Subject: Desktop gantry glue dispenser

Dear design office,

We assemble small electronic devices in our own plants, and our own fitters keep the machines running. Gluing is still done by hand, and the beads vary. We need a desktop gantry glue dispenser with four axes, 300 a year.

It must cover 300 x 300 mm at 500 mm/s and 100 mm of height at 100 mm/s. Our needles have bent tips, so the needle must also point any way: a full turn, at 360 degrees a second. It takes up to 10 kg of work with its fixture, up to 100 mm high, and a 2 kg tool on the head. The needle should return to a point within 0.05 mm. Our commonest part is flat, 25.8 x 14.8 mm with 2.5 mm corner radii; we want at least sixteen at a loading.

Glue comes in 30 cc Luer lock barrels, 25.4 mm outside and 118.5 mm long. It cures in light and must not drip between beads. Operators change barrels several times a shift and should need no more than two minutes. Shop air is 0.6 MPa; mains is 110 or 220 V, with 300 W available.

Each bench spot is 800 mm wide and 700 mm deep, loose leads aside, with a shelf 950 mm above the bench. Two people must be able to lift the machine, so 50 kg at most. The room is clean and dry, but glue does get spilled.

An emergency stop must cut motion and glue. The head must not drop, and releasing the button alone must not restart anything. Fuses and motor drives must be reachable from above, without tipping the machine.

You build bench automation in small series. Please plan without castings or mouldings made specially for this machine, and for one fitter assembling each one.

Regards,
Production Engineering

The designer's answer:

## What the brief loads

Three cases size the machine:

- 10 kg of work stopping from 500 mm/s. With about 2 kg of carriage and table, that is ½ x 12 x 0.5² = 1.5 J.
- A 2 kg tool on a slide of about 2.7 kg, which hangs on its drive: 4.7 x 9.81 = 46 N.
- The same tool far out from the cross guides, where any error grows on its way to the needle.

The moving masses are estimates until the first machine is weighed.

## Who moves, and on what

| Choice | Taken | Against | Why the other loses |
|---|---|---|---|
| Fore and aft | Table moves, 12 kg loaded | Bridge moves, about 18 kg with head and tool | 110 N gives 9 m/s² against 6, and a moving bridge wants driving at both feet |
| X and Y drive | Toothed belt, 60 mm a turn | Screw, 10 mm lead | 500 mm/s is 500 rpm against 3,000, where a stepper has little torque left |
| Z drive | The same belt stage, with a brake | Screw | A screw holds a load better, but needs its own nut, bearings and coupling |
| Aiming the needle | The whole barrel turns | Needle turns under a glue seal | Glue wets the seal, which then wants cleaning at every change |

So the bridge stands still: two columns and a 468 mm beam. The columns are only 26 mm wide in the direction in which X pushes. Between the upper base bolts and the lower beam bolts 263 mm is free, and each section has I of about 104,000 mm⁴. X's 110 N leans the bridge by 110 x 263³ / (24 x 70,000 x 104,000) = 0.011 mm if the bolted joints hold rigid.

## One belt stage, built three times

Y, X and Z share pulley, idler, idler slide, belt clamp, buffers and stops. At 300 machines that makes 900 sets, and one set of spares.

| Axis | Needed | Available |
|---|---|---|
| Y | 12 kg x 5 m/s² = 60 N | 110 N running; 195 N holding |
| X | about 8.7 kg x 5 m/s² = 44 N | 110 N running; 195 N holding |
| Z | 46 N weight + 9 N at 2 m/s² | 100 N running; 125 N holding; brake 2 N m / 9.55 mm = 209 N |
| R | 0.0008 kg m² (spindle, and a 2 kg tool 50 mm across) x 126 rad/s² = 0.1 N m | 0.8 N m running; 1.0 N m holding, from 0.5 N m through 24:48 teeth |

Friction comes out of these margins.

The belts are set to 110 N a strand, so they stay taut up to the rated force. That puts 220 N on a motor shaft whose own bearing should see about 75 N. A bracket reaches over the pulley with a second bearing. With the motor's bearing some 5 mm behind its flange, the outer one takes 23.5 / 35.6 of the load, or 145 N, and leaves 75 N.

Each stage runs on two size 12 rails, 60 mm apart, with four long blocks 50 mm apart along the travel. With 10 kg at the table's corner, the worst block sees 25 + 78 + 78 = 181 N; such blocks are rated in kilonewtons. Rails of 425 mm keep the blocks fully on at both ends of the 300 mm travel.

Polyurethane buffers meet their posts 2.5 to 3 mm beyond the travel and take 2.2 J, against the 1.5 J of a coasting table. A motor that still pushes with 110 N adds 110 x 0.009 = 1.0 J over the buffer's 9 mm. That makes 2.5 J and bottoms it, so Y needs a larger buffer. At the top of Z the carriage meets the pulley bracket after 5.5 mm of crush, but the head brings only ½ x 4.7 x 0.1² = 0.02 J there.

## A syringe inside its own bearing

The barrel sits in a hollow spindle with a 25.8 mm bore. It turns in two sealed 30 x 42 x 7 bearings, one in each 12 mm plate. Two soft-tipped screws hold the barrel, and a windowed cup centres its cone. The adapter comes off with a quarter turn, and the barrel lifts out upward. The cable conduit leans forward, clear of that path.

The air tube turns in a rotary union above, so homing from any angle winds nothing up. A bracket on two columns of threads sets the head's height in 8 mm steps, and a key keeps it upright.

## Glue, air and stopping

Air passes a regulator, a relief valve set to 0.65 MPa and a 3/2 valve. When that valve drops, the barrel vents through a check valve, and a small ejector then draws the last drop back.

The red button breaks a latch that only the reset button sets again. Valve and brake lose power at once. The brake bites in 20 ms, and the Z drive holds on meanwhile; in a mains cut, capacitors carry it for 45 ms. X and Y have no brake: cut off at once, they would coast, at worst into a buffer, and could crush a hand. So the controller's stop input is set to brake both under power, which at 5 m/s² takes 0.1 s and 25 mm. Two timers on the connection board, which the controller cannot hold up, cut the drives after 0.2 s, give or take 0.04 s.

Two cases remain in which a hand can be crushed. In a mains cut X and Y still coast. If the controller has already failed when the button is hit, or fails just then, they run on for up to 0.24 x 500 = 120 mm and only then coast. Both stay open until a guard keeps hands out of the travel; the model has none yet.

## What each family is made of

| Pieces | Material | Process | What it asks of the shape |
|---|---|---|---|
| Base sides, columns, beam, Y bed, Z housing, carriages, Y cover, fascia | 6063-T6 | Extruded, milled, anodised | Constant section, rounded corners; milling for rail seats, windows and holes |
| Cross bars, rear rail, deck, lids, table, head plates, mast, Z caps, cover pads, small belt parts | 6061-T6 | Milled | Flat stock, holes from few sides |
| Spindle, collar, holder | 6061-T6 | Turned, cross-drilled | Round bodies |
| X, Z and R covers, X hood, column caps, cheeks, Y end plates, front panel | 5052-H32 | Laser cut, bent where needed | One thickness, open corners |
| Tray, rear panel, air box, Z hood, chain bracket, home flags | DC01 steel | Laser cut, bent where needed; zinc or powder | Studs and nuts clinched in |
| Pendant hanger, clamp plates | S355 | Laser cut; hanger bent | 4 and 3 mm plate |
| Fixture and nest tray | Phenolic laminate | Milled | Replaceable, kind to parts |
| Connection board | FR4 | Etched, placed | Six standoffs |

Nine extrusion dies cover the frame and guides. X and Z carriages share one; so do the left and right sides, and the two columns.

Motors, drivers, controller, supply, rails, belts, bearings, air parts and pendant are bought.

## Wires, assembly and repair

Leads climb inside the left column. Those for the head cross in a drag chain and reach the R motor through conduit. Every motor and sensor unplugs at its own end.

The fitter dowels the base together, builds Y on it, then lifts in the tray of electrics. The left column and beam follow, then X; the right column closes the bridge. Z is built on the X carriage. The R head is built on the bench and hung on; its collar and motor cover follow.

The lids, each in two halves, slide in from behind before the rear rail goes on. For repairs the rail stays. With the mains plug pulled and the pendant off its hook, three screws free each lid. The outer half tilts up out of its groove, and the inner one is drawn 42 mm outward from under the table and lifted. That bares the drivers and the mains fuse. The connection board's three fuses aren't placed in the model yet; they must sit on its right-hand 133 mm, clear of the Y bed.

The mains fuse sits in a touch-proof block under the right lid's outer half, 0.1 m of lead from the inlet; in the inlet itself it could be reached only from behind. Each outer half has an earth lead. The inner ones carry nothing electrical, and the lid screws clamp them bare on the earthed cross bars.

## Against the brief

| Target | Verdict |
|---|---|
| 300 x 300 x 100 mm, full turn | Met: 300, 300, 100 mm and 360° |
| 500 and 100 mm/s, 360°/s | Met by the force table |
| 10 kg work, 2 kg tool | Met for drives and guides; sag at the table's rear end to be tested |
| Work 100 mm high | Met: the raised needle clears the table by 113 mm |
| 0.05 mm repeatability | To be tested |
| Sixteen parts | Met: twenty nests of 26 x 15 mm |
| 30 cc barrel, glue that cures in light | Barrel met: 25.4 mm in a 25.8 mm bore. Light missed: the barrel is clear behind the cup's four windows, and must become a light-blocking one |
| No dripping; barrel change in two minutes | To be tested |
| 0.6 MPa air | Met: relief at 0.65 MPa, barrel rated 0.7 MPa |
| 110 or 220 V, 300 W | Met: the supply's selector is set to either voltage, and it draws about 7.7 A x 24 V / 0.85 = 217 W |
| 800 x 700 x 950 mm | Met: about 690 x 620 x 840 mm, with the chain's bend at X's right end and the hose arch at Z's top |
| 50 kg | Met: 45 kg |
| Stop without a drop or restart | Met by sum for X and Y only while the controller works: they stand after 0.1 s and 25 mm, and the drives are cut after 0.16 s at the earliest. Glue, drop and restart to be tested |
| Fuses and drives from above | Met for the drives and the mains fuse: the lids come off upward in halves. Open for the board's fuses until they are placed |
| 300 a year, no special castings or mouldings, one fitter | Met on process; assembly time to be tested |

The weak spots come from our own choices, and stay open:

- **Overhang.** At the normal head setting the needle tip comes down to 234 mm below the middle of the X guides, whose blocks are 50 mm apart. An error there grows almost fivefold. There are no encoders to correct it. Its share of the 0.05 mm must be worked out before release; X blocks set further apart would cut it.
- **Nest play.** The commonest part has 0.1 mm on each side, more than the machine's own target. If beads must lie closer than that, which the buyer has yet to say, the nests need a side spring.
- **Table.** It measures 190 x 160 mm, so larger work needs its own plate. The field's middle lies 37 mm behind the table's.
- **Rear end.** The deck strip runs 116 mm past the last cross bar.
- **Access.** A whole lid would need half a metre behind the machine to slide out, and the bench spot leaves 700 - 620 = 80 mm, so each lid is cut in two lengthwise. The outer half's 6 mm tongue lies 2.5 mm deep in a 6.3 mm groove. Tilted by 4° it takes up 6 x cos 4° + 2.5 x sin 4° = 6.2 mm, and the half is then 5 mm up at the seam, clear of the 4 mm ledge there. The price is six screws and four loose pieces. Every driver has at least one foot screw under a cross bar, where only an angled key reaches it. The controller lies under the fixed strip and comes out only with the tray, from below.
- **Sealing.** The covers shed drips, but their side slots stay open. The lid halves overlap by 18 mm, and a gutter in each lap holds 2 ml of glue; a larger spill that isn't wiped up can creep on to the electrics. One barrel holds up to 30 ml, so the laps need a seal.

design.py (build123d, millimetres) builds the pieces and their assembly, and ends with product, the parts list, where each made piece names the folder of its shop programs. Its other words: bodies: what moves as one, the first standing still; joins: how the copies of a body hold; joints: a tree, each at 0 in the pose drawn; loops: pins that close a linkage; couples: gears, screws, belts and cables; cables: drawn only; order: each copy with the way it comes from, and how far; show: about six seconds of the product at work; carries: the load of its use; yearly: how many are made in a year; spec: the ratings, loads, sizes and flows of such a product; drives: what moves each axis; tools: tool points with their payload. Part 1 of 5:

FILE: design.py
"""Desktop gantry glue dispenser: table on Y, head on X and Z, syringe turning on R."""
import math
from collections import namedtuple
from functools import cache

from build123d import *


UP, DOWN, LEFT, RIGHT, FRONT, BACK = (0, 0, 1), (0, 0, -1), (-1, 0, 0), (1, 0, 0), (0, -1, 0), (0, 1, 0)
BOTH = (-1, 1)


def grid(xs, ys, zs):
    """Every point with one of the xs, ys and zs; a single number stands for itself."""
    xs, ys, zs = ((v,) if isinstance(v, (int, float)) else v for v in (xs, ys, zs))
    return [(x, y, z) for x in xs for y in ys for z in zs]


def pair(half, about=0):
    return (about - half, about + half)


def shifted(points, by, z):
    return [(x + by[0], y + by[1], z) for x, y, _ in points]


def row(count, pitch, about=0):
    return [about + (k - (count - 1) / 2) * pitch for k in range(count)]


# ---------------------------------------------------------------- standard sizes
PITCH = {3: 0.5, 4: 0.7, 5: 0.8, 6: 1.0, 8: 1.25, 12: 1.0}  # M12 is the fine thread of panel fittings
CLEARANCE = {3: 3.4, 4: 4.5, 5: 5.5, 6: 6.6, 8: 9.0}
COUNTERBORE = {3: 6.5, 4: 8.0, 5: 10.0, 6: 11.0}
COUNTERSINK = {3: 6.8, 4: 9.0, 5: 11.3}
DOWEL_D, DOWEL_L, DOWEL_SEAT = 4, 12, 3.98  # an m6 dowel is 0.012 to 0.032 tight in its seat
DOWEL_SLOT = (DOWEL_D + 2, DOWEL_D, DOWEL_D / 2)  # where two dowels set one metal piece on another, the second meets a slot
DOWEL_ROOM = DOWEL_L / 2 + 1  # the depth of a blind hole or slot that slips over a dowel
CLINCH_HOLE = 4.2  # for M3 self-clinching nuts and standoffs
SHEET, PANEL, EDGE_BREAK = 1.5, 2, 0.5
SLIP, TIGHT, HOUSED, LEAD_IN = 0.04, 0.01, 0.02, 0.4  # on the diameter: a slip fit, a light press fit, and the N7 seat of a large bearing
BOX_LAP = 1  # how far a box's end leg reaches past its bend, which leaves 0.5 in the corner

# ---------------------------------------------------------------- base (heights from the floor)
BASE_HALF, BASE_FRONT, BASE_REAR = 234, -242, 265
FLOOR_GAP, FOOT_D = 20, 40
DECK_Z, DECK_T = 115, 8
DECK_HALF, DECK_PLAY = 56.5, 0.3  # the deck is a strip under the Y bed, with a lid in two halves on each side
DECK_ENDS = (BASE_FRONT + DECK_PLAY, BASE_REAR + SHEET - DECK_PLAY)
LID_GROOVE, LID_REBATE, LID_SEAM = 3, 2, 1.5
LID_SPLIT, LID_LAP, LID_LEDGE_Z = 112, 9, DECK_Z - DECK_T / 2  # the halves overlap by LID_LAP on each side of their screws, just clear of the fixture
LID_GUTTER = (5.5, 3, 498, 1.5)  # distance from the screws, width, length and depth
TRAY_Z = FLOOR_GAP + PANEL
SIDE_W, SIDE_FLANGE, SOLE_T, WALL = 24, 48, 8, 4
INNER_HALF = BASE_HALF - SIDE_W
SIDE_WINDOW = (30, 34, 3.5)  # windows are length, width and corner radius
T_SLOT_X, T_SLOT_MOUTH, T_SLOT_W = -13.5, 5, 9
BAR_W, BAR_H, BAR_Y = 40, 20, (-222, 0, 130)
BAR_Z = DECK_Z - DECK_T - BAR_H / 2
WEB_Z = (45, BAR_Z)
BAR_BOLT_Y, BOLT_SINK, BOND_WASHER_T = pair(10), 7, 0.7
FASCIA_SCREW_X = (*pair(90), *pair(180))
TRAY_SCREW_X, TRAY_SCREW_Y, FOOT_Y = 198, (-228, -80, 90, 254), (-195, 225)
REAR_RAIL, REAR_RAIL_Z, REAR_SCREW_X = 20, 102, BASE_HALF - SIDE_W / 2
FASCIA_RIDGE, FASCIA_NOSE, FASCIA_BROW, FASCIA_LIP, FASCIA_T = -262, -300, 75, 58, 3
FASCIA_RIB, FASCIA_SILL = 10, 26
CHEEK_T = 3
FASCIA_HALF = BASE_HALF - CHEEK_T
CHEEK_SCREWS = ((-256, 109), (-294, 63))
FRONT_PANEL_Y = -292
FRONT_PANEL_SCREWS = grid(row(4, 140), -281, FASCIA_LIP)
SLOPE_ANGLE = math.degrees(math.atan2(DECK_Z - FASCIA_BROW, FASCIA_RIDGE - FASCIA_NOSE))
SLOPE = Pos(0, (FASCIA_RIDGE + FASCIA_NOSE) / 2, (DECK_Z + FASCIA_BROW) / 2) * Rot(SLOPE_ANGLE, 0, 0)
CONTROL_X = row(4, 53, 95.5)
BUTTON_X, STOP_X = (*CONTROL_X[:2], CONTROL_X[3]), CONTROL_X[2]
BUTTON_D, STOP_D, BUTTON_HOLE, STOP_HOLE = 19, 22, 19.2, 22.3
ROCKER_AT, ROCKER_CUT = (135, FRONT_PANEL_Y, 37), (28, 22)
DSUB_AT, DSUB_SCREWS = (-153, FRONT_PANEL_Y, 42), pair(12.5)  # DE-9, IEC 60807-3
INLET_AT, INLET_CUT, INLET_SCREWS = (150, BASE_REAR + SHEET, 72), (28, 21), pair(18)  # IEC 60320 C14
FAN_AT, FAN_SCREWS = (-74, BASE_REAR, 58), pair(25)  # 60 mm fan

# ---------------------------------------------------------------- electrics on the tray
SUPPLY_AT, SUPPLY_SIZE = (120, 125), (115, 215, 30)
SUPPLY_SCREWS = grid(pair(25), pair(75), 0)
FUSE_AT, FUSE_SIZE, FUSE_FOOT = (198, 170), (18, 38, 24), (8, 4)  # on the right side's sole, behind the last cross bar, so that it is reached from above
FUSE_SCREWS, FUSE_ENDS = grid(0, pair(15.5), FUSE_FOOT[1]), grid(0, pair(FUSE_SIZE[1] / 2 - FUSE_FOOT[0]), 15)
DRIVER_X, DRIVER_Y = -138, dict(zip("yxrz", row(4, 122, 12)))
DRIVER_SIZE, DRIVER_FOOT = (75.5, 118, 34), 4
DRIVER_SCREWS = grid(0, pair(56), DRIVER_FOOT)
DRIVER_PLUGS = {"motor": (44, -35, 22), "power": (44, -12, 22), "signal": (44, 35, 22)}
CONTROLLER_AT, CONTROLLER_SIZE = (0, 95), (100, 150, 24)
CONTROLLER_SCREWS = grid(pair(40), pair(70), PANEL)
CONTROLLER_PLUGS = {**{k: (-40, y, 32) for k, y in zip("yxrz", row(4, 28))}, "ribbon": (0, -55, 32), "power": (38, -55, 32), "pendant": (-30, -55, 32)}
BOARD_AT, BOARD_SIZE, BOARD_T, STANDOFF_H = (80, -120), (200, 100), 1.6, 10
BOARD_Z = FLOOR_GAP + STANDOFF_H
BOARD_SCREWS, BOARD_HOLE, BOARD_R = grid(row(3, 95), pair(45), 0), 3.2, 3
BOARD_PLUGS = {
    "supply": (-28, 42), "fan": (15, 42), "controller": (44, 44), "ribbon": (40, 33),
    **{f"{k} power": (-92, y) for k, y in zip("yxrz", row(4, 16))},
    **{f"{k} home": (x, 0) for k, x in zip("zrxy", row(4, 15, 43))},
    **dict(zip(("brake", "valve", "button 1", "button 2", "stop", "button 3"), grid((-50, -18, 29.5, 45.75, 61, 74.5), -42, 0))),
}
REAR_EARTHS = grid((192, *row(4, -16, 96), -130), BASE_REAR + SHEET, 64)  # one stud a lead: frame, inlet, tray, right lid, deck, left lid
TRAY_EARTHS, FRONT_EARTH = ((150, -50, FLOOR_GAP), (145, -28, FLOOR_GAP)), (190, FRONT_PANEL_SCREWS[0][1], FASCIA_LIP)
FRAME_EARTHS, DECK_EARTH = grid(194, (195, -214), TRAY_Z + SOLE_T), (33, 200, DECK_Z - DECK_T)
LID_EARTHS, LID_EARTH_NOTCH = grid((-162, 120), 248, DECK_Z - DECK_T), (16, 7)
TRAY_VENTS = grid(row(12, 10, -40), -205, 0)

# ---------------------------------------------------------------- columns and beam
COLUMN_Y, COLUMN_W, COLUMN_D, BRIDGE_TOP = 158, 26, 92, 453
COLUMN_WEBS, COLUMN_FRONT_WALL = (34, 81), 8
COLUMN_GROOVES = (8, 15)
DUCT_Y, DUCT_WINDOW = sum(COLUMN_WEBS) / 2, (50, 30, 3.5)
DUCT_LOW_Z, DUCT_HIGH_Z, VALVE_SOCKET_AT = 70, 405, (-COLUMN_W, DUCT_Y - 2, 118)
DUCT_WINDOWS = grid(0, DUCT_Y, (DUCT_LOW_Z + 5, DUCT_HIGH_Z))
CAP_SCREWS = grid(11.5, pair(42, COLUMN_D / 2), 0)
CHANNEL_HALF, CHANNEL_FLOOR, CHANNEL_RIM = 51, 8, 27
BEAM_Z, BEAM_FACE_Y, BEAM_DEPTH = BRIDGE_TOP - CHANNEL_HALF, 193, 57
BEAM_BOLT_U, BEAM_DOWEL_U, BEAM_BOSS_U = pair(42), pair(33), 36.5
BEAM_BOLT_W = [BEAM_FACE_Y - COLUMN_Y - y for y in COLUMN_WEBS]
BEAM_CABLE_AT, BEAM_CABLE_WINDOW = (-215, CHANNEL_HALF, BEAM_FACE_Y - COLUMN_Y - DUCT_Y), (20, 30, 4)
COVER_HALF, COVER_TOP, COVER_LIP, COVER_T = 40, 43, 35, 2
X_COVER_HALF = 258
X_COVER_SCREWS = grid(pair(253), pair(16), COVER_TOP)
X_HOOD_SIZE, X_HOOD_S = (116, 70, 23), 180
BEAM_MOTOR_AT, BEAM_MOTOR_WINDOW = (BASE_HALF - 10, 0, -BEAM_DEPTH), (196, 62, 5)  # open to the beam's end, with room for a hand at the plug
X_HOOD_SCREWS = grid(pair(28, X_HOOD_S), pair(44), -BEAM_DEPTH)

# ---------------------------------------------------------------- the three belt stages
# A stage's own axes: x runs toward its motor, y across the rails, z up from the motor's flange.
# middle, pose, motor and idler lie along x; clamp is how far the belt clamp sits ahead of the carriage's middle.
Stage = namedtuple("Stage", "frame travel middle pose motor idler seat carriage clamp")
Y_CENTRE, HEAD_X, Z_BACK, Z_CENTRE = -12, -60, 146, 450
STAGES = {
    "y": Stage(Location(Plane((Y_CENTRE, 0, DECK_Z - DECK_T), BACK, UP)), 300, 5.5, -88, 235, -189.5, 14, 110, 20),
    "x": Stage(Location(Plane((0, BEAM_FACE_Y, BEAM_Z), RIGHT, FRONT)), 300, -20.5, HEAD_X, 204.5, -220, 8, 100, 15.5),
    "z": Stage(Location(Plane((HEAD_X, Z_BACK, Z_CENTRE), UP, FRONT)), 100, -19.5, -2.5, 117.5, -107.5, 8, 135, 27),
}
SY, SX, SZ = STAGES.values()
RAIL_U, RAIL_W, RAIL_H, RAIL_PITCH, RAIL_SPARE = pair(30), 12, 8, 25, 125  # MGN12
SEAT_U, SHOULDER_H = (23, RAIL_U[1] + RAIL_W / 2), 1.5  # each rail's milled seat ends at a datum shoulder
BLOCK_S, BLOCK_L, BLOCK_W, BLOCK_H, BLOCK_HOLES = pair(25), 45.4, 27, 13, pair(10)  # MGN12H
MOTOR_SQUARE, MOTOR_BOLTS, MOTOR_PILOT, MOTOR_SHAFT, MOTOR_HOLE, MOTOR_FLANGE = 57, pair(47.14 / 2), 38.1, 8, 5.1, 5  # NEMA 23
MOTOR_L, Z_MOTOR_L, BRAKE_L, SHAFT_OUT, PILOT_BORE = 76, 56, 30, 33, MOTOR_PILOT + 0.05
MOTOR_SOCKET, BRAKE_SOCKET, SHAFT_FLAT, HUB_SCREW_Z = (-34.5, 0, -44), (-31, 0, -71), 3.5, 6.2
BELT_PITCH, BELT_BACK, BELT_CORD, TOOTH_D, TOOTH_SUNK = 3, 1.25, 0.38, 1.7, 0.3  # HTD 3M
PULLEY_TEETH, BELT_W, BELT_Z = 20, 15, 11
PULLEY_R = PULLEY_TEETH * BELT_PITCH / math.tau - BELT_CORD
FLANGE_D, WHEEL_Z = 22, (BELT_Z - 1.5, BELT_Z + BELT_W + 1.5)
# The belts run at 110 N a strand, taut up to the rated force anywhere in the travel. A bearing beyond the pulley takes two thirds
# of their 220 N, which leaves the motor's own bearing its 75 N.
STEADY_BEARING, STEADY_FLANGE = (MOTOR_SHAFT, 16, 5), (18, 1.1)  # F688
STEADY_NOSE, STEADY_FOOT, STEADY_HALF, STEADY_Z = 11, (13, 27), 20, (28, 32)
STEADY_SCREWS, STEADY_SINK, STEADY_SEAT_D = grid(21, pair(14), STEADY_Z[1]), 10.5, STEADY_BEARING[1] - TIGHT
IDLER_BEARING, IDLER_BEARING_Z, IDLER_SPACER_D = (5, 13, 4), (10.5, 21.5), 7  # 695
TAKE_UP, LET_OFF = 2.5, 1.5  # how far the idler slides from the belt's nominal length
IDLER_SLIDE_W, IDLER_TONGUE, IDLER_UPRIGHT, IDLER_TAIL = 14, (-6, 1, 9), (12.5, 18, 24), (39, 12)  # ends along x, then heights
IDLER_WINDOW, IDLER_WINDOW_S = (35, IDLER_SLIDE_W + 0.2, 3), 6
IDLER_SLOT = (CLEARANCE[6] + TAKE_UP + LET_OFF, CLEARANCE[6], CLEARANCE[6] / 2)
POST_W, POST_H, POST_SINK, POST_FROM_IDLER, POST_FROM_MOTOR, JACK_HEAD = 14, 16.5, 8, 30, 24.5, 2.8
IDLER_SLOT_AT = (POST_FROM_IDLER + (TAKE_UP - LET_OFF) / 2, 0, IDLER_TAIL[1])
# A buffer meets its post 2.5 beyond the travel. It takes 2.2 J in 9 mm at 620 N; Y with 10 kg at 500 mm/s brings 1.5 J.
BUMPER_D, BUMPER_H, BUMPER_STUD, BUMPER_Z = 14, 15, 6, 19.5
CLAMP_L, CLAMP_U, CLAMP_Z, CLAMP_HEAD, CLAMP_HEEL = 21, (-7, PULLEY_R), (BELT_Z, 29), (0.5, 33), 1
CLAMP_SCREWS, CLAMP_SCREW_U, CLAMP_DOWEL_SUNK, CLAMP_WINDOW = pair(7), -4, 8, (CLAMP_L + 4, 15.2, 2)
CLAMP_GROOVES, GROOVE_D, GROOVE_MOUTH = grid(row(7, BELT_PITCH), PULLEY_R - TOOTH_SUNK, BELT_Z + BELT_W + 0.3), 2, 2.4
GRIP_U, GRIP_T = PULLEY_R + BELT_BACK - 0.04, 3  # the clamp plate's inner face and thickness
GRIP_SCREWS = grid(pair(5.5), GRIP_U + GRIP_T, 29.5)
SENSOR_U, SENSOR_AHEAD, SENSOR_SCREWS, SENSOR_PLUG_L = 33, 21, (9, 16), 15  # a fully crushed buffer leaves it 3.5 clear
SENSOR_PAD, SENSOR_PORT = (29, 14, 3), (12, 7, 3)  # the port passes the lead's plug
FLAG_T, FLAG_Z, FLAG_U = 1, 16.2, (20, 27)
EAR_U, EAR_HALF, EAR_TOP, WEB_TOP, FOOT_U = 48, 7, 47, 34, (16.5, 44.5)
X_EAR_SCREWS, Z_EAR_SCREWS = grid(pair(15), pair(EAR_U), EAR_TOP), grid(row(4, 37.5), pair(EAR_U), EAR_TOP)
X_EAR_DOWELS, Z_EAR_DOWELS = [(-43, -EAR_U, EAR_TOP), (0, EAR_U, EAR_TOP)], grid(0, pair(EAR_U), EAR_TOP)

Y_HALF, Y_ENDS, Y_TOP, Y_LEDGE = 59, (-241, 264), 36, 16.5
Y_SEAT_U, Y_FLOOR = (22, SEAT_U[1]), 10
Y_BED_PORTS, Y_COVER_PORTS = grid(0, pair(44.5), 12.5), grid(0, pair(54.5), 30)
Y_BED_SCREWS = grid((-170, -60, 60, 180), pair(51), Y_LEDGE)
Y_BED_WINDOWS = {(SY.motor + 3, 0, SY.seat): (72, 2 * STEADY_HALF + 1, 4.5), (SY.idler + 13, 0, SY.seat): (58, FLANGE_D + 4, 4.5)}
Y_DOWEL, Y_DOWEL_SLOT = grid(BAR_Y[::2], -51, DECK_T)  # they set Y square: from the cross bars through deck and bed
Y_DOWEL_L = 20
DECK_SCREWS = grid(BAR_Y, pair(40), DECK_T)
Y_WEB_TOP, Y_EAR_TOP, Y_EAR_U, Y_EAR_PORT = 33, 40, (Y_HALF + 1.5, 70), (64.5, 23.5)
Y_EAR_SCREWS = grid(pair(40), pair(sum(Y_EAR_U) / 2), Y_EAR_TOP)

Z_HALF, Z_CAP_T, Z_CAP_BEHIND = 149, 8, 3
Z_CAP_SCREWS, Z_COVER_SCREW_U = grid(0, pair(42), CHANNEL_FLOOR / 2), pair(15.5)
Z_HOOD_S, Z_HOOD_DEPTH, Z_HOOD_SCREW_S, Z_HOOD_WINDOW = (95, Z_HALF + Z_CAP_T), 93, (103, 128), (18, 32, 3)

# ---------------------------------------------------------------- table and fixture
TABLE_SIZE, TABLE_R = (190, 160, 8), 8
TABLE_HOLES = grid((*pair(37.5), *pair(75)), row(4, 44), 0) + grid(pair(28), pair(72), 0)
FIXTURE_SIZE, FIXTURE_R, FIXTURE_NOTCH = (198, 130, 9), 6, (56, 22)
FIXTURE_SCREWS, FIXTURE_DOWELS = grid(pair(37.5), pair(22), 0), grid(pair(56), 0, 0)
FIXTURE_DOWEL_SUNK, CORNER_SINK, TRAY_PLAY = 5, 4, 0.1
CORNER_LEG, CORNER_W, CORNER_H, CORNER_SCREWS = 35, 12, 9, ((-27, -5.25), (-5.25, -27))
CORNER_LAND, CORNER_FLARE = 3, 20  # the tray is held by the lowest 3 mm, and led in at 20 degrees above them
NESTS, NEST_SIZE, NEST_DEPTH, NEST_WELL = grid(row(5, 32.5), row(4, 24), CORNER_H), (26, 15, 2.5), 2, (14, 4.5)
NEST_RELIEFS = grid(pair(9.5), pair(3.5), 0)

# ---------------------------------------------------------------- head (datum: the R axis, on top of the upper plate)
HEAD_AT = (HEAD_X, 42, 344)
HEAD = Pos(HEAD_AT)
SLIDE_HALF, SLIDE_Y, SLIDE_Z = 57, (47, 57), (-33, 175)
SLIDE_SCREWS, SLIDE_DOWELS = ([(u, y, Z_CENTRE + SZ.pose + s - HEAD_AT[2]) for s, u, _ in points] for points, y in zip((Z_EAR_SCREWS, Z_EAR_DOWELS), SLIDE_Y))
HEIGHT_HALF, HEIGHT_Y, HEIGHT_Z = 40, (37, 47), (-28, 95)
HEIGHT_HOLES = grid(pair(20), HEIGHT_Y[0], row(14, 8, 33))
HEIGHT_SCREWS, HEIGHT_DOWELS = grid(pair(9), HEIGHT_Y[0], (-18, 18)), grid(pair(9), HEIGHT_Y[1], 0)
KEY_W, KEY_L, KEY_SUNK, KEYWAY = 5, 50, 3, (5.02, 2.3)  # DIN 6885 A; it keeps the R axis upright at every height
MAST_W, MAST_TOP, MAST_FOOT, UNION_Z = 21, 360, (41, 10), 336
MAST_SCREWS = grid(pair(14.5), HEIGHT_Y[1], HEIGHT_Z[1] + 5) + grid(0, HEIGHT_Y[1], SLIDE_Z[1] - 10)
PLATE_HALF, PLATE_T, PLATE_R, LOWER_TOP, LOWER_END = 29, 12, 8, -34, 46
BRACKET_HALF, BRACKET_Z = 30, (LOWER_TOP - PLATE_T, 27)
BRACKET_SCREWS = grid(pair(20), PLATE_HALF, (5, 21))
PLATE_SCREW_X, PLATE_DOWEL_X = pair(22), pair(12)
PLATE_MIDDLES = (-PLATE_T / 2, LOWER_TOP - PLATE_T / 2)
JIG_HOLES = grid(pair(21), -19, 0) + grid(pair(25), 4, 0)
R_BEARING, R_SHOULDER_D = (30, 42, 7), 39  # 6806
R_SEAT_D = R_BEARING[1] - HOUSED
R_TEETH, R_CENTRES, R_BELT_TEETH, R_BELT_W, R_BELT_Z = (24, 48), 86.2, 94, 12, -29
R_MOTOR_SQUARE, R_MOTOR_L, R_MOTOR_BOLTS, R_MOTOR_PILOT, R_MOTOR_SHAFT, R_MOTOR_SUNK = 42, 48, pair(15.5), 22, 5, 6  # NEMA 17
R_TAKE_UP = 3  # the R motor shifts in slots to tension its belt
R_MOTOR_POCKET = (R_MOTOR_SQUARE + 1 + R_TAKE_UP, R_MOTOR_SQUARE + 1, 4.5)
R_PILOT_SLOT, R_MOTOR_SLOT = ((d + R_TAKE_UP, d, d / 2) for d in (R_MOTOR_PILOT + 0.1, CLEARANCE[3]))
R_COVER_X, R_COVER_Z = (60, 118), (-14, 92)
R_COVER_SCREW_X, R_COVER_SCREW_Z, GLAND_AT = (72, 102), -8.5, (89, -12, R_COVER_Z[1])
R_COVER_SIDE_SCREW = (R_COVER_X[1] - SHEET, 20, R_COVER_SCREW_Z)
R_SENSOR_X, R_SENSOR_SCREWS, R_SENSOR_HOLE = (25.5, 52), (33, 41), (64.5, 25.3)
R_SENSOR_NOTCH = (4.5, 2 * (PLATE_HALF - R_SENSOR_HOLE[1]) + 4.5, 2.25)  # open to the edge, so that the lead is laid in with its plug on
BARREL_D, BARREL_BORE, BARREL_L, BARREL_TOP, BARREL_CONE_Z = 25.4, 22.6, 118.5, 30.5, -72  # 30 cc barrel with a Luer lock
SPINDLE_BORE, SPINDLE_Z, RING_FACE_D = 25.8, (-57, 22), 33
COLLAR_D, COLLAR_H, COLLAR_SCREW_Z, COLLAR_TURN = 39.5, 21, 13, -25
BARREL_SCREW_L, BARREL_PAD = 5, (3, 2.4)  # the head seats on the collar with the pad squeezed 0.35, about 35 N
HOLDER_RING_D, HOLDER_D, HOLDER_NOSE_D, HOLDER_MOUTH = 43, 35.5, 23, 12
HOLDER_Z = (-47.5, -57.5, -78.5, -87)
HOLDER_WINDOW, WINDOW_Z, WINDOW_DEPTH, HOLDER_TURN, HOLDER_SCREW_TURN = (17, 7.5, 3.75), -66.5, 9.75, -36, -70
NEEDLE_TIP = (-1.5, 0, -109)
ADAPTER_TURN = -52
CONDUIT_D, CONDUIT_BORE, CONDUIT_RIB, CONDUIT_TURN = 14, 10, 3.2, 12
CONDUIT_RUN = ((18, 0), (80, 20), (35, 125), (35, 10), (88, 0))  # length and turn of each stretch

# ---------------------------------------------------------------- drag chain, air box, pendant
LINK_PITCH, LINK_H, LINK_W, LINK_INSIDE, END_LINK_L = 22, 21, 38, 30, 36
CHAIN_Y, CHAIN_START, CHAIN_LYING = COLUMN_Y + DUCT_Y, -165, 15
CHAIN_HEADINGS = (0,) * CHAIN_LYING + (22, 44, 66, 89, 112, 135, 155, 169, 175, 177, 178, 178, 178)
CHAIN_PINS = [(CHAIN_START, CHAIN_Y, BRIDGE_TOP + LINK_H / 2)]
for heading in CHAIN_HEADINGS:
    CHAIN_PINS.append(tuple(Vector(CHAIN_PINS[-1]) + Vector(LINK_PITCH, 0, 0).rotate(Axis.Y, -heading)))
END_LINK_SCREWS = grid(-27, pair(8), 2.5 - LINK_H / 2)
CHAIN_BRACKET_AT = (HEAD_X + CHANNEL_HALF + SHEET, CHAIN_Y, CHAIN_PINS[-1][2] - LINK_H / 2)
CHAIN_BRACKET_SCREWS = grid(SHEET, pair(9), -13)

LEAD_BEND = 3.5  # cables and hoses bend at this many diameters

AIR_AT, AIR_SIZE = (-312.5, 150, 341), (95, 80, 220)  # datum: the middle of the box's face
AIR = Pos(AIR_AT)
GAUGE_Z, SUCK_Z, REGULATOR_Z = 59, -1, -61
AIR_OUT_AT, AIR_PLUG_AT, AIR_IN_AT = (0, 45, AIR_SIZE[2] / 2), (0, 15, -AIR_SIZE[2] / 2), (-AIR_SIZE[0] / 2, 62, -91)
AIR_LID_X, AIR_LID_Y = pair(32), 71
AIR_WALL_X = AIR_SIZE[0] / 2 - SHEET
AIR_MOUNTS, AIR_SPACER_D, AIR_VENT_D = [(AIR_WALL_X, y, z) for y, z in ((12, 96), (12, -96), (42, -101))], 7.1, 9
VALVE, VALVE_SCREWS = Pos(AIR_WALL_X, 32, 14) * Rot(0, 0, -90), grid(0, 0, pair(10))
EJECTOR, EJECTOR_SCREWS = Pos(-AIR_WALL_X, 14, 34) * Rot(0, 0, 90), grid(0, 0, (4, 14))
EXHAUST_PORT, RELIEF_PORT, PORT_D, PORT_L, PORT_PITCH = (-26, -10, 28), (20, 0, -30), 9.7, 7, 0.907  # G1/8

PENDANT_AT, PENDANT_T = (184.5, -40, 359), 28  # datum: the top of its back
PENDANT = Pos(PENDANT_AT)
PENDANT_H, PENDANT_HEAD, PENDANT_GRIP = 182, 98, 76
SCREEN_SIZE, SCREEN_Z = (57, 43), -36
KEYS = grid(row(4, 13.3), row(7, 11.1, -116.5), 0)
TOP_KEYS = ((-20.5, 11), (0, 17), (20.5, 11))
HANDLE_W, HANDLE_H, HANDLE_BAR, HANDLE_Y = 54, 12.5, 5, pair(4, -PENDANT_T / 2)
HANGER_T, HANGER_GAP, HANGER_ARM_X, HANGER_Z, HOOK_LIP = 4, 3, 222, (178, 218), 2  # under the head at its lowest setting
HOOK_SLOT, HOOK_NOSE, HOOK_TIP = 10, 7, 3
HANGER_SCREWS = grid(BASE_HALF + 13, COLUMN_Y, pair(13, sum(HANGER_Z) / 2))


# ================================================================ features that many pieces share
def facing(points, way, lift=0):
    """A place at each point, its z along way."""
    return [Location(Plane(Vector(p) + Vector(way) * lift, z_dir=way)) for p in points]


def turned(*outline):
    """A body of revolution about z, from its (radius, z) outline."""
    return Solid.revolve(Face(Wire.make_polygon([(r, 0, z) for r, z in outline])), 360, Axis.Z)


def sink(points, way, *outline):
    """Cuts a hole of this (radius, z) outline at each point of a face that looks along way."""
    with Locations(*facing(points, way)):
        add(turned((0, 0), *outline), mode=Mode.SUBTRACT)


def drilled(points, way, d, depth):
    sink(points, way, (d / 2, 0), (d / 2, -depth), (0, -depth))


def piloted(points, way, d, depth, pilot, further):
    end = depth + further
    sink(points, way, (d / 2, 0), (d / 2, -depth), (pilot / 2, -depth), (pilot / 2, -end), (0, -end - 0.3 * pilot))


def tapped(points, way, m, depth):
    """A blind thread, with the tap drill's hole under it."""
    piloted(points, way, m, depth, m - PITCH[m], 2.5 * PITCH[m])


def reamed(points, way, depth=DOWEL_L / 2, d=DOWEL_SEAT):
    """A blind reamed hole for a dowel."""
    piloted(points, way, d, depth, DOWEL_D - 0.2, 0.55)


def counterbored(points, way, m, head, depth):
    r, big = CLEARANCE[m] / 2, COUNTERBORE[m] / 2
    sink(points, way, (big, 0), (big, -head), (r, -head), (r, -depth), (0, -depth))


def countersunk(points, way, m, depth):
    r, big = CLEARANCE[m] / 2, COUNTERSINK[m] / 2
    sink(points, way, (big, 0), (r, r - big), (r, -depth), (0, -depth))


def block(x, y, z, mode=Mode.ADD):
    """A box between the given (from, to) on each axis."""
    with Locations([tuple(sum(v) / 2 for v in (x, y, z))]):
        Box(*(abs(b - a) for a, b in (x, y, z)), mode=mode)


def peg(points, way, d, length):
    """A round boss that stands on each point, along way."""
    with Locations(*facing(points, way)):
        Cylinder(d / 2, length, align=(Align.CENTER, Align.CENTER, Align.MIN))


def window(points, plane, width, height, r, depth):
    """A rounded opening, cut inward from each point of a face that lies like plane."""
    with BuildSketch(*[Plane(p, plane.x_dir, plane.z_dir) for p in points]) as opening:
        if r >= min(width, height) / 2:
            SlotOverall(max(width, height), min(width, height), rotation=90 * (height > width))
        else:
            RectangleRounded(width, height, r)
    extrude(opening.sketch, -depth, mode=Mode.SUBTRACT)


def mirrored(half):
    """A whole outline from its right half."""
    return [*half, *[(-u, w) for u, w in reversed(half)]]


def die_section(outline, *voids, r=0.5):
    """An extrusion's section: an outline and its hollows, with the radii that a die needs."""
    with BuildSketch() as section:
        Polygon(*outline, align=None)
        fillet(section.vertices(), r)
        for corners in voids:
            with BuildSketch(mode=Mode.SUBTRACT) as void:
                Polygon(*corners, align=None)
                fillet(void.vertices(), 2)
    return section.sketch


def oblong(u, w):
    return [(u[0], w[0]), (u[1], w[0]), (u[1], w[1]), (u[0], w[1])]


def break_edges(piece, axis):
    """Chamfers the outline of a plate on both its faces."""
    faces = piece.faces().sort_by(axis)
    chamfer([*faces[0].outer_wire().edges(), *faces[-1].outer_wire().edges()], EDGE_BREAK)


def flange(start, end, outward, toward, high, t, wider=(0, 0), angle=90):
    """A leg bent up from a sheet's edge at a radius of t. start to end: where the bend begins, on the outer face;
    high: the leg's outside height; wider: how far the leg reaches past each end of the bend."""
    start, end, outward, toward = (Vector(v) for v in (start, end, outward, toward))
    along, length = (end - start).normalized(), (end - start).length
    plane = Plane(start, outward, outward.cross(toward))
    with BuildSketch(plane) as bend:
        with BuildLine():
            inner, outer = (CenterArc((0, 2 * t), r, -90, angle) for r in (t, 2 * t))
            Line(inner @ 0, outer @ 0)
            Line(inner @ 1, outer @ 1)
        make_face()
    extrude(bend.sketch, length, dir=along)
    with BuildSketch(Plane(start - along * wider[0], plane.x_dir, plane.z_dir)) as leg:
        with Locations(Pos(0, 2 * t) * Rot(0, 0, angle - 90) * Pos(t, 0)):
            Rectangle(t, high - 2 * t, align=Align.MIN)
    extrude(leg.sketch, length + sum(wider), dir=along)


def rail_screws(stage):
    return grid(row((stage.travel + RAIL_SPARE) // RAIL_PITCH, RAIL_PITCH, stage.middle), RAIL_U, stage.seat)


def rail_seats(stage):
    """From, to and height of the two strips that are milled for the rails; the last field is always 1."""
    return [(*sorted(side * u for u in SEAT_U), stage.seat, 1) for side in BOTH]


def post_spots(stage):
    return grid((stage.idler + POST_FROM_IDLER, stage.motor - POST_FROM_MOTOR), 0, CHANNEL_FLOOR)


def idler_window(stage):
    return (stage.idler + IDLER_WINDOW_S, 0, CHANNEL_FLOOR)


def sensor_spot(stage):
    return (stage.middle + (stage.travel + stage.carriage) / 2 + SENSOR_AHEAD, SENSOR_U, stage.seat)


def sensor_screws(stage):
    return grid([sensor_spot(stage)[0] + s for s in SENSOR_SCREWS], SENSOR_U, stage.seat)


def sensor_pad(stage):
    return (sensor_spot(stage)[0] + 8, SENSOR_U, stage.seat + Y_LEDGE - SY.seat)


def motor_screws(stage, z=CHANNEL_FLOOR):
    return grid([stage.motor + s for s in MOTOR_BOLTS], MOTOR_BOLTS, z)


def clamp_window(stage, top):
    return (stage.clamp, CLAMP_HEAD[0] - 0.2 + CLAMP_WINDOW[1] / 2, top)


def clamp_dowel(stage, top):
    return (stage.clamp, CLAMP_SCREW_U, top)


def block_screws(z):
    return grid([s + k for s in BLOCK_S for k in BLOCK_HOLES], [u + k for u in RAIL_U for k in BLOCK_HOLES], z)


def drive_seat(stage):
    """In an 8 mm floor: the motor's pilot, the idler slide's window, and threads for motor, pulley bracket and stop posts."""
    drilled([(stage.motor, 0, CHANNEL_FLOOR)], UP, PILOT_BORE, CHANNEL_FLOOR)
    window([idler_window(stage)], Plane.XY, *IDLER_WINDOW, CHANNEL_FLOOR)
    drilled(motor_screws(stage), UP, 5, CHANNEL_FLOOR)
    drilled(shifted(STEADY_SCREWS, (stage.motor, 0), CHANNEL_FLOOR), UP, 4, CHANNEL_FLOOR)
    drilled(post_spots(stage), UP, 6, CHANNEL_FLOOR)


def rail_seat(stage, ends, thick):
    """Square shoulders and threads for the rails; a pad, threads and a port for the home sensor."""
    for low, high, level, _ in rail_seats(stage):
        block(ends, (low, high), (level, level + SHOULDER_H), Mode.SUBTRACT)
    window([sensor_pad(stage)], Plane.XY, *SENSOR_PAD, sensor_pad(stage)[2] - stage.seat)
    drilled(rail_screws(stage) + sensor_screws(stage), UP, 3, thick)
    window([sensor_spot(stage)], Plane.XY, *SENSOR_PORT, thick)


def carriage_holes(stage, top, head):
    """Screws for the four blocks and the home flag; screws, dowel and window for the belt clamp."""
    web = top - CLAMP_Z[1]
    counterbored(block_screws(top), UP, 3, head, top - stage.seat - BLOCK_H)
    countersunk(grid([stage.clamp + s for s in CLAMP_SCREWS], CLAMP_SCREW_U, top), UP, 3, web)
    drilled([clamp_dowel(stage, top)], UP, DOWEL_D, web)
    window([clamp_window(stage, top)], Plane.XY, *CLAMP_WINDOW, web)
    tapped(grid(stage.carriage / 2, FLAG_U, stage.seat + FLAG_Z), RIGHT, 3, 6)


def from_z_stage(points, z=CHANNEL_FLOOR):
    """Points of the X carriage, as they lie on the Z housing's floor."""
    return [(BEAM_Z - Z_CENTRE + u, -s, z) for s, u, _ in points]


# ================================================================ base
SIDE_BOLTS = grid(0, [y + k for y in BAR_Y for k in BAR_BOLT_Y], BAR_Z)
SIDE_DOWELS = grid(0, BAR_Y, BAR_Z)
LID_SCREWS = grid([Y_CENTRE + k for k in pair(LID_SPLIT)], BAR_Y, DECK_Z)


@cache
def base_side():
    """What both sides share, with a T-slot along the top and a groove for the lid; x = 0 is the outer face."""
    mouth, room = pair(T_SLOT_MOUTH / 2, T_SLOT_X), pair(T_SLOT_W / 2, T_SLOT_X)
    lip, floor, sole = DECK_Z - 2.5, DECK_Z - 7, TRAY_Z + SOLE_T
    t_slot = [(mouth[1], DECK_Z), (mouth[1], lip), (room[1], lip), (room[1], floor), (room[0], floor), (room[0], lip), (mouth[0], lip), (mouth[0], DECK_Z)]
    roof, sill = DECK_Z - LID_REBATE + DECK_PLAY, DECK_Z - DECK_T
    groove = [(-SIDE_W, roof), (LID_GROOVE - SIDE_W, roof), (LID_GROOVE - SIDE_W, sill), (-SIDE_W, sill)]
    outline = [(0, TRAY_Z), (0, DECK_Z), *t_slot, (-SIDE_W, DECK_Z), *groove, (-SIDE_W, sole), (-SIDE_FLANGE, sole), (-SIDE_FLANGE, TRAY_Z)]
    inside = (WALL - SIDE_W, -WALL)
    section = die_section(outline, oblong(inside, (TRAY_Z + 6, WEB_Z[0] - 5)), oblong(inside, (WEB_Z[0] + 5, WEB_Z[1] - 7)))
    with BuildPart() as side:
        extrude(Plane.XZ.offset(-BASE_REAR) * section, BASE_REAR - BASE_FRONT)
        counterbored(SIDE_BOLTS, RIGHT, 6, BOLT_SINK, SIDE_W)
        drilled(SIDE_DOWELS, RIGHT, DOWEL_D, SIDE_W)
        tapped(grid(0, [COLUMN_Y + y for y in COLUMN_WEBS], WEB_Z), RIGHT, 6, 13)
        reamed(grid(0, COLUMN_Y + COLUMN_FRONT_WALL / 2, WEB_Z), RIGHT)
        drilled(grid(TRAY_SCREW_X - BASE_HALF, TRAY_SCREW_Y, TRAY_Z), DOWN, 4, SOLE_T)
        drilled(grid(TRAY_SCREW_X - BASE_HALF, FOOT_Y, TRAY_Z), DOWN, 8, SOLE_T)
        tapped([(REAR_SCREW_X - BASE_HALF, BASE_REAR, REAR_RAIL_Z)], BACK, 5, 11)
        tapped([(REAR_SCREW_X - BASE_HALF, BASE_REAR, WEB_Z[0])], BACK, 4, 10)
    return side.part


@cache
def make_right_side():
    with BuildPart() as side:
        add(base_side())
        drilled([(x - BASE_HALF, y, z) for x, y, z in FRAME_EARTHS], UP, 4, SOLE_T)  # for earth leads
        drilled(shifted(FUSE_SCREWS, (FUSE_AT[0] - BASE_HALF, FUSE_AT[1]), TRAY_Z + SOLE_T), UP, 3, SOLE_T)
    return side.part


@cache
def make_left_side():
    with BuildPart() as side:
        add(mirror(base_side(), Plane.YZ, mode=Mode.PRIVATE))
        window([(0, COLUMN_Y + DUCT_Y, DUCT_LOW_Z)], Plane((0, 0, 0), BACK, LEFT), *SIDE_WINDOW, SIDE_W)
    return side.part


@cache
def make_cross_bar():
    with BuildPart() as bar:
        Box(2 * INNER_HALF, BAR_W, BAR_H)
        for side in BOTH:
            tapped(grid(side * INNER_HALF, BAR_BOLT_Y, 0), (side, 0, 0), 6, 15)
            reamed([(side * INNER_HALF, 0, 0)], (side, 0, 0))
        reamed([(Y_CENTRE - Y_DOWEL[1], 0, BAR_H / 2)], UP)
        tapped([(Y_CENTRE - u, 0, BAR_H / 2) for s, u, _ in DECK_SCREWS if s == 0], UP, 5, 10)
        tapped([(x, 0, BAR_H / 2) for x, y, _ in LID_SCREWS if y == 0], UP, 4, 10)
        drilled(grid(FASCIA_SCREW_X, BAR_W / 2, 0), BACK, CLEARANCE[5], BAR_W)
    return bar.part


@cache
def make_deck():
    """The fixed strip that carries the Y stage, in that stage's axes."""
    with BuildPart() as deck:
        block(DECK_ENDS, pair(DECK_HALF), (0, DECK_T))
        drive_seat(SY)
        countersunk(DECK_SCREWS, UP, 5, DECK_T)
        drilled([(s, u, DECK_T) for s, u, _ in Y_BED_SCREWS], UP, 5, DECK_T)
        drilled([(DECK_EARTH[1], Y_CENTRE - DECK_EARTH[0], DECK_T)], UP, 4, DECK_T)
        drilled([Y_DOWEL], UP, DOWEL_D, DECK_T)
        window([Y_DOWEL_SLOT], Plane.XY, *DOWEL_SLOT, DECK_T)
        window([(*sensor_spot(SY)[:2], DECK_T)], Plane.XY, *SENSOR_PORT, DECK_T)
    return deck.part


def lid_rebates(side):
    """Edge, wall and depth of a lid's two rebates: under the Y bed, and in the side's groove."""
    return [(Y_CENTRE + side * (DECK_HALF + DECK_PLAY), Y_CENTRE + side * (Y_HALF + DECK_PLAY), DECK_PLAY),
            (side * (INNER_HALF + LID_GROOVE - 0.5), side * (INNER_HALF - LID_SEAM), LID_REBATE)]


def lid_screws(side):
    return [p for p in LID_SCREWS if side * p[0] > 0]


def lid(side, earth):
    """A lid's outer half. With its screws out it tilts up out of the side's groove; its lip covers the inner half's ledge."""
    edge, wall, depth = lid_rebates(side)[1]
    screws = lid_screws(side)
    lip, root = (screws[0][0] + side * k for k in (-LID_LAP, LID_LAP + DECK_PLAY))
    with BuildPart() as plate:
        block((lip, edge), DECK_ENDS, (DECK_Z - DECK_T, DECK_Z))
        block((edge, wall), DECK_ENDS, (DECK_Z - depth, DECK_Z), Mode.SUBTRACT)
        block((lip, root), DECK_ENDS, (DECK_Z - DECK_T, LID_LEDGE_Z), Mode.SUBTRACT)
        countersunk(screws, UP, 4, DECK_Z - LID_LEDGE_Z)
        piloted([earth], DOWN, 4, 4.75, 4 - PITCH[4], 1.5 * PITCH[4])  # a short run-out keeps the top face whole
    return plate.part


def inner_lid(side):
    """A lid's inner half, from under the Y bed to a ledge whose gutter catches glue from the seam."""
    edge, wall, depth = lid_rebates(side)[0]
    screws, (away, wide, long, deep) = lid_screws(side), LID_GUTTER
    seam, end = (screws[0][0] + side * k for k in (-LID_LAP - DECK_PLAY, LID_LAP))
    with BuildPart() as plate:
        block((edge, end), DECK_ENDS, (DECK_Z - DECK_T, DECK_Z))
        block((edge, wall), DECK_ENDS, (DECK_Z - depth, DECK_Z), Mode.SUBTRACT)
        block((seam, end), DECK_ENDS, (LID_LEDGE_Z, DECK_Z), Mode.SUBTRACT)
        window([(screws[0][0] - side * away, sum(DECK_ENDS) / 2, LID_LEDGE_Z)], Plane.XY, wide, long, wide / 2, deep)
        drilled(shifted(screws, (0, 0), LID_LEDGE_Z), UP, CLEARANCE[4], LID_LEDGE_Z - DECK_Z + DECK_T)
    return plate.part


@cache
def make_left_lid():
    return lid(-1, LID_EARTHS[0])


@cache
def make_right_lid():
    return lid(1, LID_EARTHS[1])


@cache
def make_left_inner_lid():
    return inner_lid(-1)


@cache
def make_right_inner_lid():
    return inner_lid(1)


@cache
def make_rear_rail():
    with BuildPart() as rail:
        block(pair(BASE_HALF), (0, REAR_RAIL), (-REAR_RAIL, 0))
        counterbored(grid(pair(REAR_SCREW_X), REAR_RAIL, REAR_RAIL_Z - DECK_Z), BACK, 5, 5.5, REAR_RAIL)
    return rail.part


@cache
def make_rear_panel():
    """Rear panel with the fan's grille, the mains inlet and the earth studs; the lids pass over it"""
    top = DECK_Z - DECK_T - DECK_PLAY
    with BuildPart() as panel:
        block(pair(BASE_HALF), (0, SHEET), (TRAY_Z, DECK_Z))
        block(pair(INNER_HALF + LID_GROOVE), (0, SHEET), (top, DECK_Z), Mode.SUBTRACT)
        for x, _, _ in LID_EARTHS:
            block(pair(LID_EARTH_NOTCH[0] / 2, x), (0, SHEET), (top - LID_EARTH_NOTCH[1], top), Mode.SUBTRACT)
        drilled(grid(pair(REAR_SCREW_X), 0, REAR_RAIL_Z), FRONT, CLEARANCE[5], SHEET)
        drilled(grid(pair(REAR_SCREW_X), 0, WEB_Z[0]), FRONT, CLEARANCE[4], SHEET)
        drilled(grid([FAN_AT[0] + k for k in FAN_SCREWS], 0, [FAN_AT[2] + k for k in FAN_SCREWS]), FRONT, CLEARANCE[4], SHEET)
        for z in row(7, 7):
            window([(FAN_AT[0], 0, FAN_AT[2] + z)], Plane.XZ, round(2 * math.sqrt(27**2 - z**2)), 4.5, 3, SHEET)
        window([(INLET_AT[0], 0, INLET_AT[2])], Plane.XZ, *INLET_CUT, 2, SHEET)
        drilled(grid([INLET_AT[0] + k for k in INLET_SCREWS], 0, INLET_AT[2]), FRONT, CLEARANCE[3], SHEET)
        drilled([(x, 0, z) for x, _, z in REAR_EARTHS], FRONT, 4, SHEET)
    return panel.part


@cache
def make_fascia():
    """Sloped control fascia: a rib at the back takes the screws from inside, a sill carries the front panel."""
    rib, sill, inset = BASE_FRONT - FASCIA_RIB, FASCIA_LIP + 7, FASCIA_T / math.sin(math.radians(SLOPE_ANGLE))
    run = lambda z: FASCIA_NOSE + inset + (z - FASCIA_BROW) / math.tan(math.radians(SLOPE_ANGLE))
    outline = [(BASE_FRONT, BAR_Z - 8), (BASE_FRONT, DECK_Z), (FASCIA_RIDGE, DECK_Z), (FASCIA_NOSE, FASCIA_BROW), (FASCIA_NOSE, FASCIA_LIP),
               (FASCIA_NOSE + FASCIA_SILL, FASCIA_LIP), (FASCIA_NOSE + FASCIA_SILL, sill), (run(FASCIA_BROW) + 6, sill), (run(FASCIA_BROW), FASCIA_BROW - 4),
               (run(FASCIA_BROW), FASCIA_BROW), (run(DECK_Z - 6), DECK_Z - 6), (rib, DECK_Z - 13), (rib, BAR_Z - 8)]
    with BuildPart() as fascia:
        extrude(Plane.YZ * die_section(outline, r=1.5), FASCIA_HALF, both=True)
        with Locations(SLOPE):
            drilled(grid(BUTTON_X, 0, 0), UP, BUTTON_HOLE, FASCIA_T)
            drilled(grid(STOP_X, 0, 0), UP, STOP_HOLE, FASCIA_T)
        drilled(grid(FASCIA_SCREW_X, BASE_FRONT, BAR_Z), BACK, 5, FASCIA_RIB)
        drilled(FRONT_PANEL_SCREWS, DOWN, 4, sill - FASCIA_LIP)
        for side in BOTH:
            tapped([(side * FASCIA_HALF, y, z) for y, z in CHEEK_SCREWS], (side, 0, 0), 3, 8)
    return fascia.part

@cache
def make_cheek():
    with BuildPart() as cheek:
        with BuildSketch(Plane.YZ) as outline:
            Polygon((BASE_FRONT, FLOOR_GAP), (BASE_FRONT, DECK_Z), (FASCIA_RIDGE, DECK_Z), (FASCIA_NOSE, FASCIA_BROW), (FASCIA_NOSE, FASCIA_LIP),
                    (FRONT_PANEL_Y, FASCIA_LIP), (FRONT_PANEL_Y, FLOOR_GAP), align=None)
            fillet(outline.vertices(), 1.5)
        extrude(amount=CHEEK_T / 2, both=True)
        drilled([(CHEEK_T / 2, y, z) for y, z in CHEEK_SCREWS], RIGHT, CLEARANCE[3], CHEEK_T)
    return cheek.part


@cache
def make_front_panel():
    """Lower front panel; y = 0 is its face."""
    half, root = FASCIA_HALF - 0.2, FASCIA_LIP - 2 * PANEL
    with BuildPart() as panel:
        block(pair(half), (0, PANEL), (FLOOR_GAP, root))
        flange((-half, 0, root), (half, 0, root), UP, BACK, 18, PANEL)
        drilled([(x, y - FRONT_PANEL_Y, z) for x, y, z in FRONT_PANEL_SCREWS], UP, CLEARANCE[4], PANEL)
        window([(ROCKER_AT[0], 0, ROCKER_AT[2])], Plane.XZ, *ROCKER_CUT, 0.5, PANEL)
        window([(DSUB_AT[0], 0, DSUB_AT[2])], Plane.XZ, 19.4, 11.2, 2, PANEL)
        drilled(grid([DSUB_AT[0] + k for k in DSUB_SCREWS], 0, DSUB_AT[2]), FRONT, 3.2, PANEL)
        drilled([(FRONT_EARTH[0], FRONT_EARTH[1] - FRONT_PANEL_Y, FASCIA_LIP)], UP, 4, PANEL)  # for an earth stud
    return panel.part


TRAY_NUTS = [p for y in DRIVER_Y.values() for p in shifted(DRIVER_SCREWS, (DRIVER_X, y), 0)] + shifted(CONTROLLER_SCREWS, CONTROLLER_AT, 0)


@cache
def make_tray():
    """Bottom tray that carries the electrics; it comes off over the feet"""
    with BuildPart() as tray:
        block(pair(BASE_HALF), (BASE_FRONT + 0.3, BASE_REAR + SHEET), (0, PANEL))
        block(pair(FASCIA_HALF - 0.4), (FRONT_PANEL_Y + PANEL + 0.4, 0), (0, PANEL))
        drilled(grid(pair(TRAY_SCREW_X), TRAY_SCREW_Y, PANEL) + shifted(SUPPLY_SCREWS, SUPPLY_AT, PANEL), UP, CLEARANCE[4], PANEL)
        drilled(grid(pair(TRAY_SCREW_X), FOOT_Y, PANEL), UP, FOOT_D + 2, PANEL)
        drilled(TRAY_NUTS + shifted(BOARD_SCREWS, BOARD_AT, 0), DOWN, CLINCH_HOLE, PANEL)
        drilled(shifted(TRAY_EARTHS, (0, 0), PANEL), UP, 4, PANEL)
        window(shifted(TRAY_VENTS, (0, 0), PANEL), Plane.XY, 4, 44, 2, PANEL)
    return tray.part


@cache
def make_board():
    """Connection board: fuses, stop circuit, valve and brake switches, terminals"""
    with BuildPart() as board:
        with BuildSketch():
            RectangleRounded(*BOARD_SIZE, BOARD_R)
        extrude(amount=BOARD_T)
        drilled(BOARD_SCREWS, DOWN, BOARD_HOLE, BOARD_T)
    return board.part


# ================================================================ bridge
COLUMN_BOLT_Z = (*WEB_Z, *(BEAM_Z + u for u in BEAM_BOLT_U))
# The left column takes all four dowels. The right one, which closes the frame, leaves out the last.
COLUMN_DOWELS = grid(0, COLUMN_FRONT_WALL / 2, WEB_Z) + grid(0, BEAM_FACE_Y - COLUMN_Y - CHANNEL_FLOOR / 2, [BEAM_Z + u for u in BEAM_DOWEL_U])


@cache
def column():
    """What both columns share; x = 0 is the inner face, y = 0 the front."""
    top, inside = BRIDGE_TOP - PANEL, (WALL, COLUMN_W - WALL)
    recess = [(0, DUCT_Y + 17), (1, DUCT_Y + 16), (1, DUCT_Y - 16), (0, DUCT_Y - 17)]
    grooves = [p for x in COLUMN_GROOVES for p in ((x - 1, 0), (x, 0.7), (x + 1, 0))]
    section = die_section([(0, 0), *grooves, (COLUMN_W, 0), (COLUMN_W, COLUMN_D), (0, COLUMN_D), *recess],
                          oblong(inside, (COLUMN_FRONT_WALL, COLUMN_WEBS[0] - 7)), oblong(inside, (COLUMN_WEBS[0] + 7, COLUMN_WEBS[1] - 7)))
    with BuildPart() as post:
        extrude(Plane.XY.offset(FLOOR_GAP) * section, top - FLOOR_GAP)
        counterbored(grid(COLUMN_W, COLUMN_WEBS, COLUMN_BOLT_Z), RIGHT, 6, BOLT_SINK, COLUMN_W)
        reamed(COLUMN_DOWELS[::2], LEFT, DOWEL_ROOM, DOWEL_D)
        window(COLUMN_DOWELS[1:2], Plane((0, 0, 0), UP, LEFT), *DOWEL_SLOT, DOWEL_ROOM)
        drilled([(s - BASE_HALF, 0, BEAM_Z + u) for s, u, _ in X_COVER_SCREWS if s > 0], FRONT, 4, COLUMN_FRONT_WALL)
        tapped(shifted(CAP_SCREWS, (0, 0), top), UP, 3, 7)
    return post.part


@cache
def make_right_column():
    with BuildPart() as post:
        add(column())
        drilled([(x - BASE_HALF, 0, z) for x, _, z in HANGER_SCREWS], FRONT, 4, COLUMN_FRONT_WALL)
    return post.part


@cache
def make_left_column():
    """Its rear hollow is the cable duct from the base to the beam."""
    with BuildPart() as post:
        add(mirror(column(), Plane.YZ, mode=Mode.PRIVATE))
        window(COLUMN_DOWELS[-1:], Plane((0, 0, 0), UP, RIGHT), *DOWEL_SLOT, DOWEL_ROOM)
        window(DUCT_WINDOWS, Plane((0, 0, 0), UP, RIGHT), *DUCT_WINDOW, WALL)
        drilled([VALVE_SOCKET_AT], LEFT, 12, WALL)  # M12 x 1 for a GX12 socket
        tapped([(-COLUMN_W, AIR_AT[1] + y - COLUMN_Y, AIR_AT[2] + z) for _, y, z in AIR_MOUNTS], LEFT, 4, 10.6)
    return post.part


@cache
def make_column_cap():
    with BuildPart() as cap:
        with BuildSketch():
            RectangleRounded(COLUMN_W, COLUMN_D, 1, align=Align.MIN)
        extrude(amount=PANEL)
        drilled(CAP_SCREWS, DOWN, CLEARANCE[3], PANEL)
    return cap.part


CHANNEL_LIP = [(CHANNEL_HALF, CHANNEL_RIM), (CHANNEL_HALF - WALL, CHANNEL_RIM), (CHANNEL_HALF - WALL, CHANNEL_FLOOR + SHOULDER_H),
               (SEAT_U[1], CHANNEL_FLOOR + SHOULDER_H), (SEAT_U[1], CHANNEL_FLOOR)]
CHAIN_FOOT_SCREWS = [(CHAIN_START + x, CHANNEL_HALF, BEAM_FACE_Y - CHAIN_Y + y) for x, y, _ in END_LINK_SCREWS]


@cache
def make_beam():
    """The X channel with a closed box behind it, in the X stage's axes."""
    wall, back = CHANNEL_HALF - WALL, WALL - BEAM_DEPTH
    near, far = BEAM_BOLT_W[0] - 7, BEAM_BOLT_W[1] + 6
    void = mirrored([(BEAM_BOSS_U, back), (BEAM_BOSS_U, far), (wall, far), (wall, near), (BEAM_BOSS_U, near), (BEAM_BOSS_U, 0)])
    with BuildPart() as beam:
        extrude(Plane.YZ * die_section(mirrored([(CHANNEL_HALF, -BEAM_DEPTH), *CHANNEL_LIP]), void), BASE_HALF, both=True)
        drive_seat(SX)
        rail_seat(SX, pair(BASE_HALF), CHANNEL_FLOOR + 2)
        window([BEAM_MOTOR_AT], Plane((0, 0, 0), RIGHT, DOWN), *BEAM_MOTOR_WINDOW, WALL)
        window([BEAM_CABLE_AT], Plane((0, 0, 0), RIGHT, BACK), *BEAM_CABLE_WINDOW, WALL)
        drilled(CHAIN_FOOT_SCREWS, BACK, 3, WALL)
        tapped(X_HOOD_SCREWS, DOWN, 4, 8)
        for side in BOTH:
            tapped(grid(side * BASE_HALF, BEAM_BOLT_U, BEAM_BOLT_W), (side, 0, 0), 6, 13)
            reamed(grid(side * BASE_HALF, BEAM_DOWEL_U if side < 0 else BEAM_DOWEL_U[0], CHANNEL_FLOOR / 2), (side, 0, 0))
    return beam.part


def channel_cover(half):
    """The lipped cover strip of X and Z."""
    root = COVER_HALF - 2 * COVER_T
    block(pair(half), pair(root), (COVER_TOP - COVER_T, COVER_TOP))
    for side in BOTH:
        flange((-half, side * root, COVER_TOP), (half, side * root, COVER_TOP), (0, side, 0), DOWN, COVER_TOP - COVER_LIP, COVER_T)


@cache
def make_x_cover():
    with BuildPart() as cover:
        channel_cover(X_COVER_HALF)
        drilled(X_COVER_SCREWS, UP, CLEARANCE[4], COVER_T)
    return cover.part


@cache
def make_cover_pad():
    """Fills the X cover's end under its screws"""
    with BuildPart() as pad:
        with BuildSketch():
            RectangleRounded(16, 2 * COVER_HALF - 8, 2)
        extrude(amount=COVER_TOP - COVER_T - COVER_LIP)
        drilled([(2, u, 0) for s, u, _ in X_COVER_SCREWS if s > 0], DOWN, CLEARANCE[4], COVER_TOP - COVER_T - COVER_LIP)
    return pad.part


@cache
def make_x_hood():
    """Hood over the X motor's tail; z = 0 lies on the beam's back"""
    long, wide, high = X_HOOD_SIZE
    x, y = long / 2 - 2 * SHEET, wide / 2 - 2 * SHEET
    with BuildPart() as hood:
        block(pair(x), pair(y), (-high, SHEET - high))
        for side in BOTH:
            flange((side * x, -y, -high), (side * x, y, -high), (side, 0, 0), UP, high - 0.5, SHEET, pair(0, BOX_LAP))
            flange((-x, side * y, -high), (x, side * y, -high), (0, side, 0), UP, high - 2 * SHEET, SHEET)
            root = side * (wide / 2 - SHEET)
            flange((-x, root, -2 * SHEET), (x, root, -2 * SHEET), UP, (0, side, 0), 17, SHEET)
        drilled([(s - X_HOOD_S, u, 0) for s, u, _ in X_HOOD_SCREWS], UP, CLEARANCE[4], SHEET)
    return hood.part


# ================================================================ carriages and belt parts
EAR_RELIEFS = [p for p in block_screws(EAR_TOP) if abs(p[1]) > RAIL_U[1]]
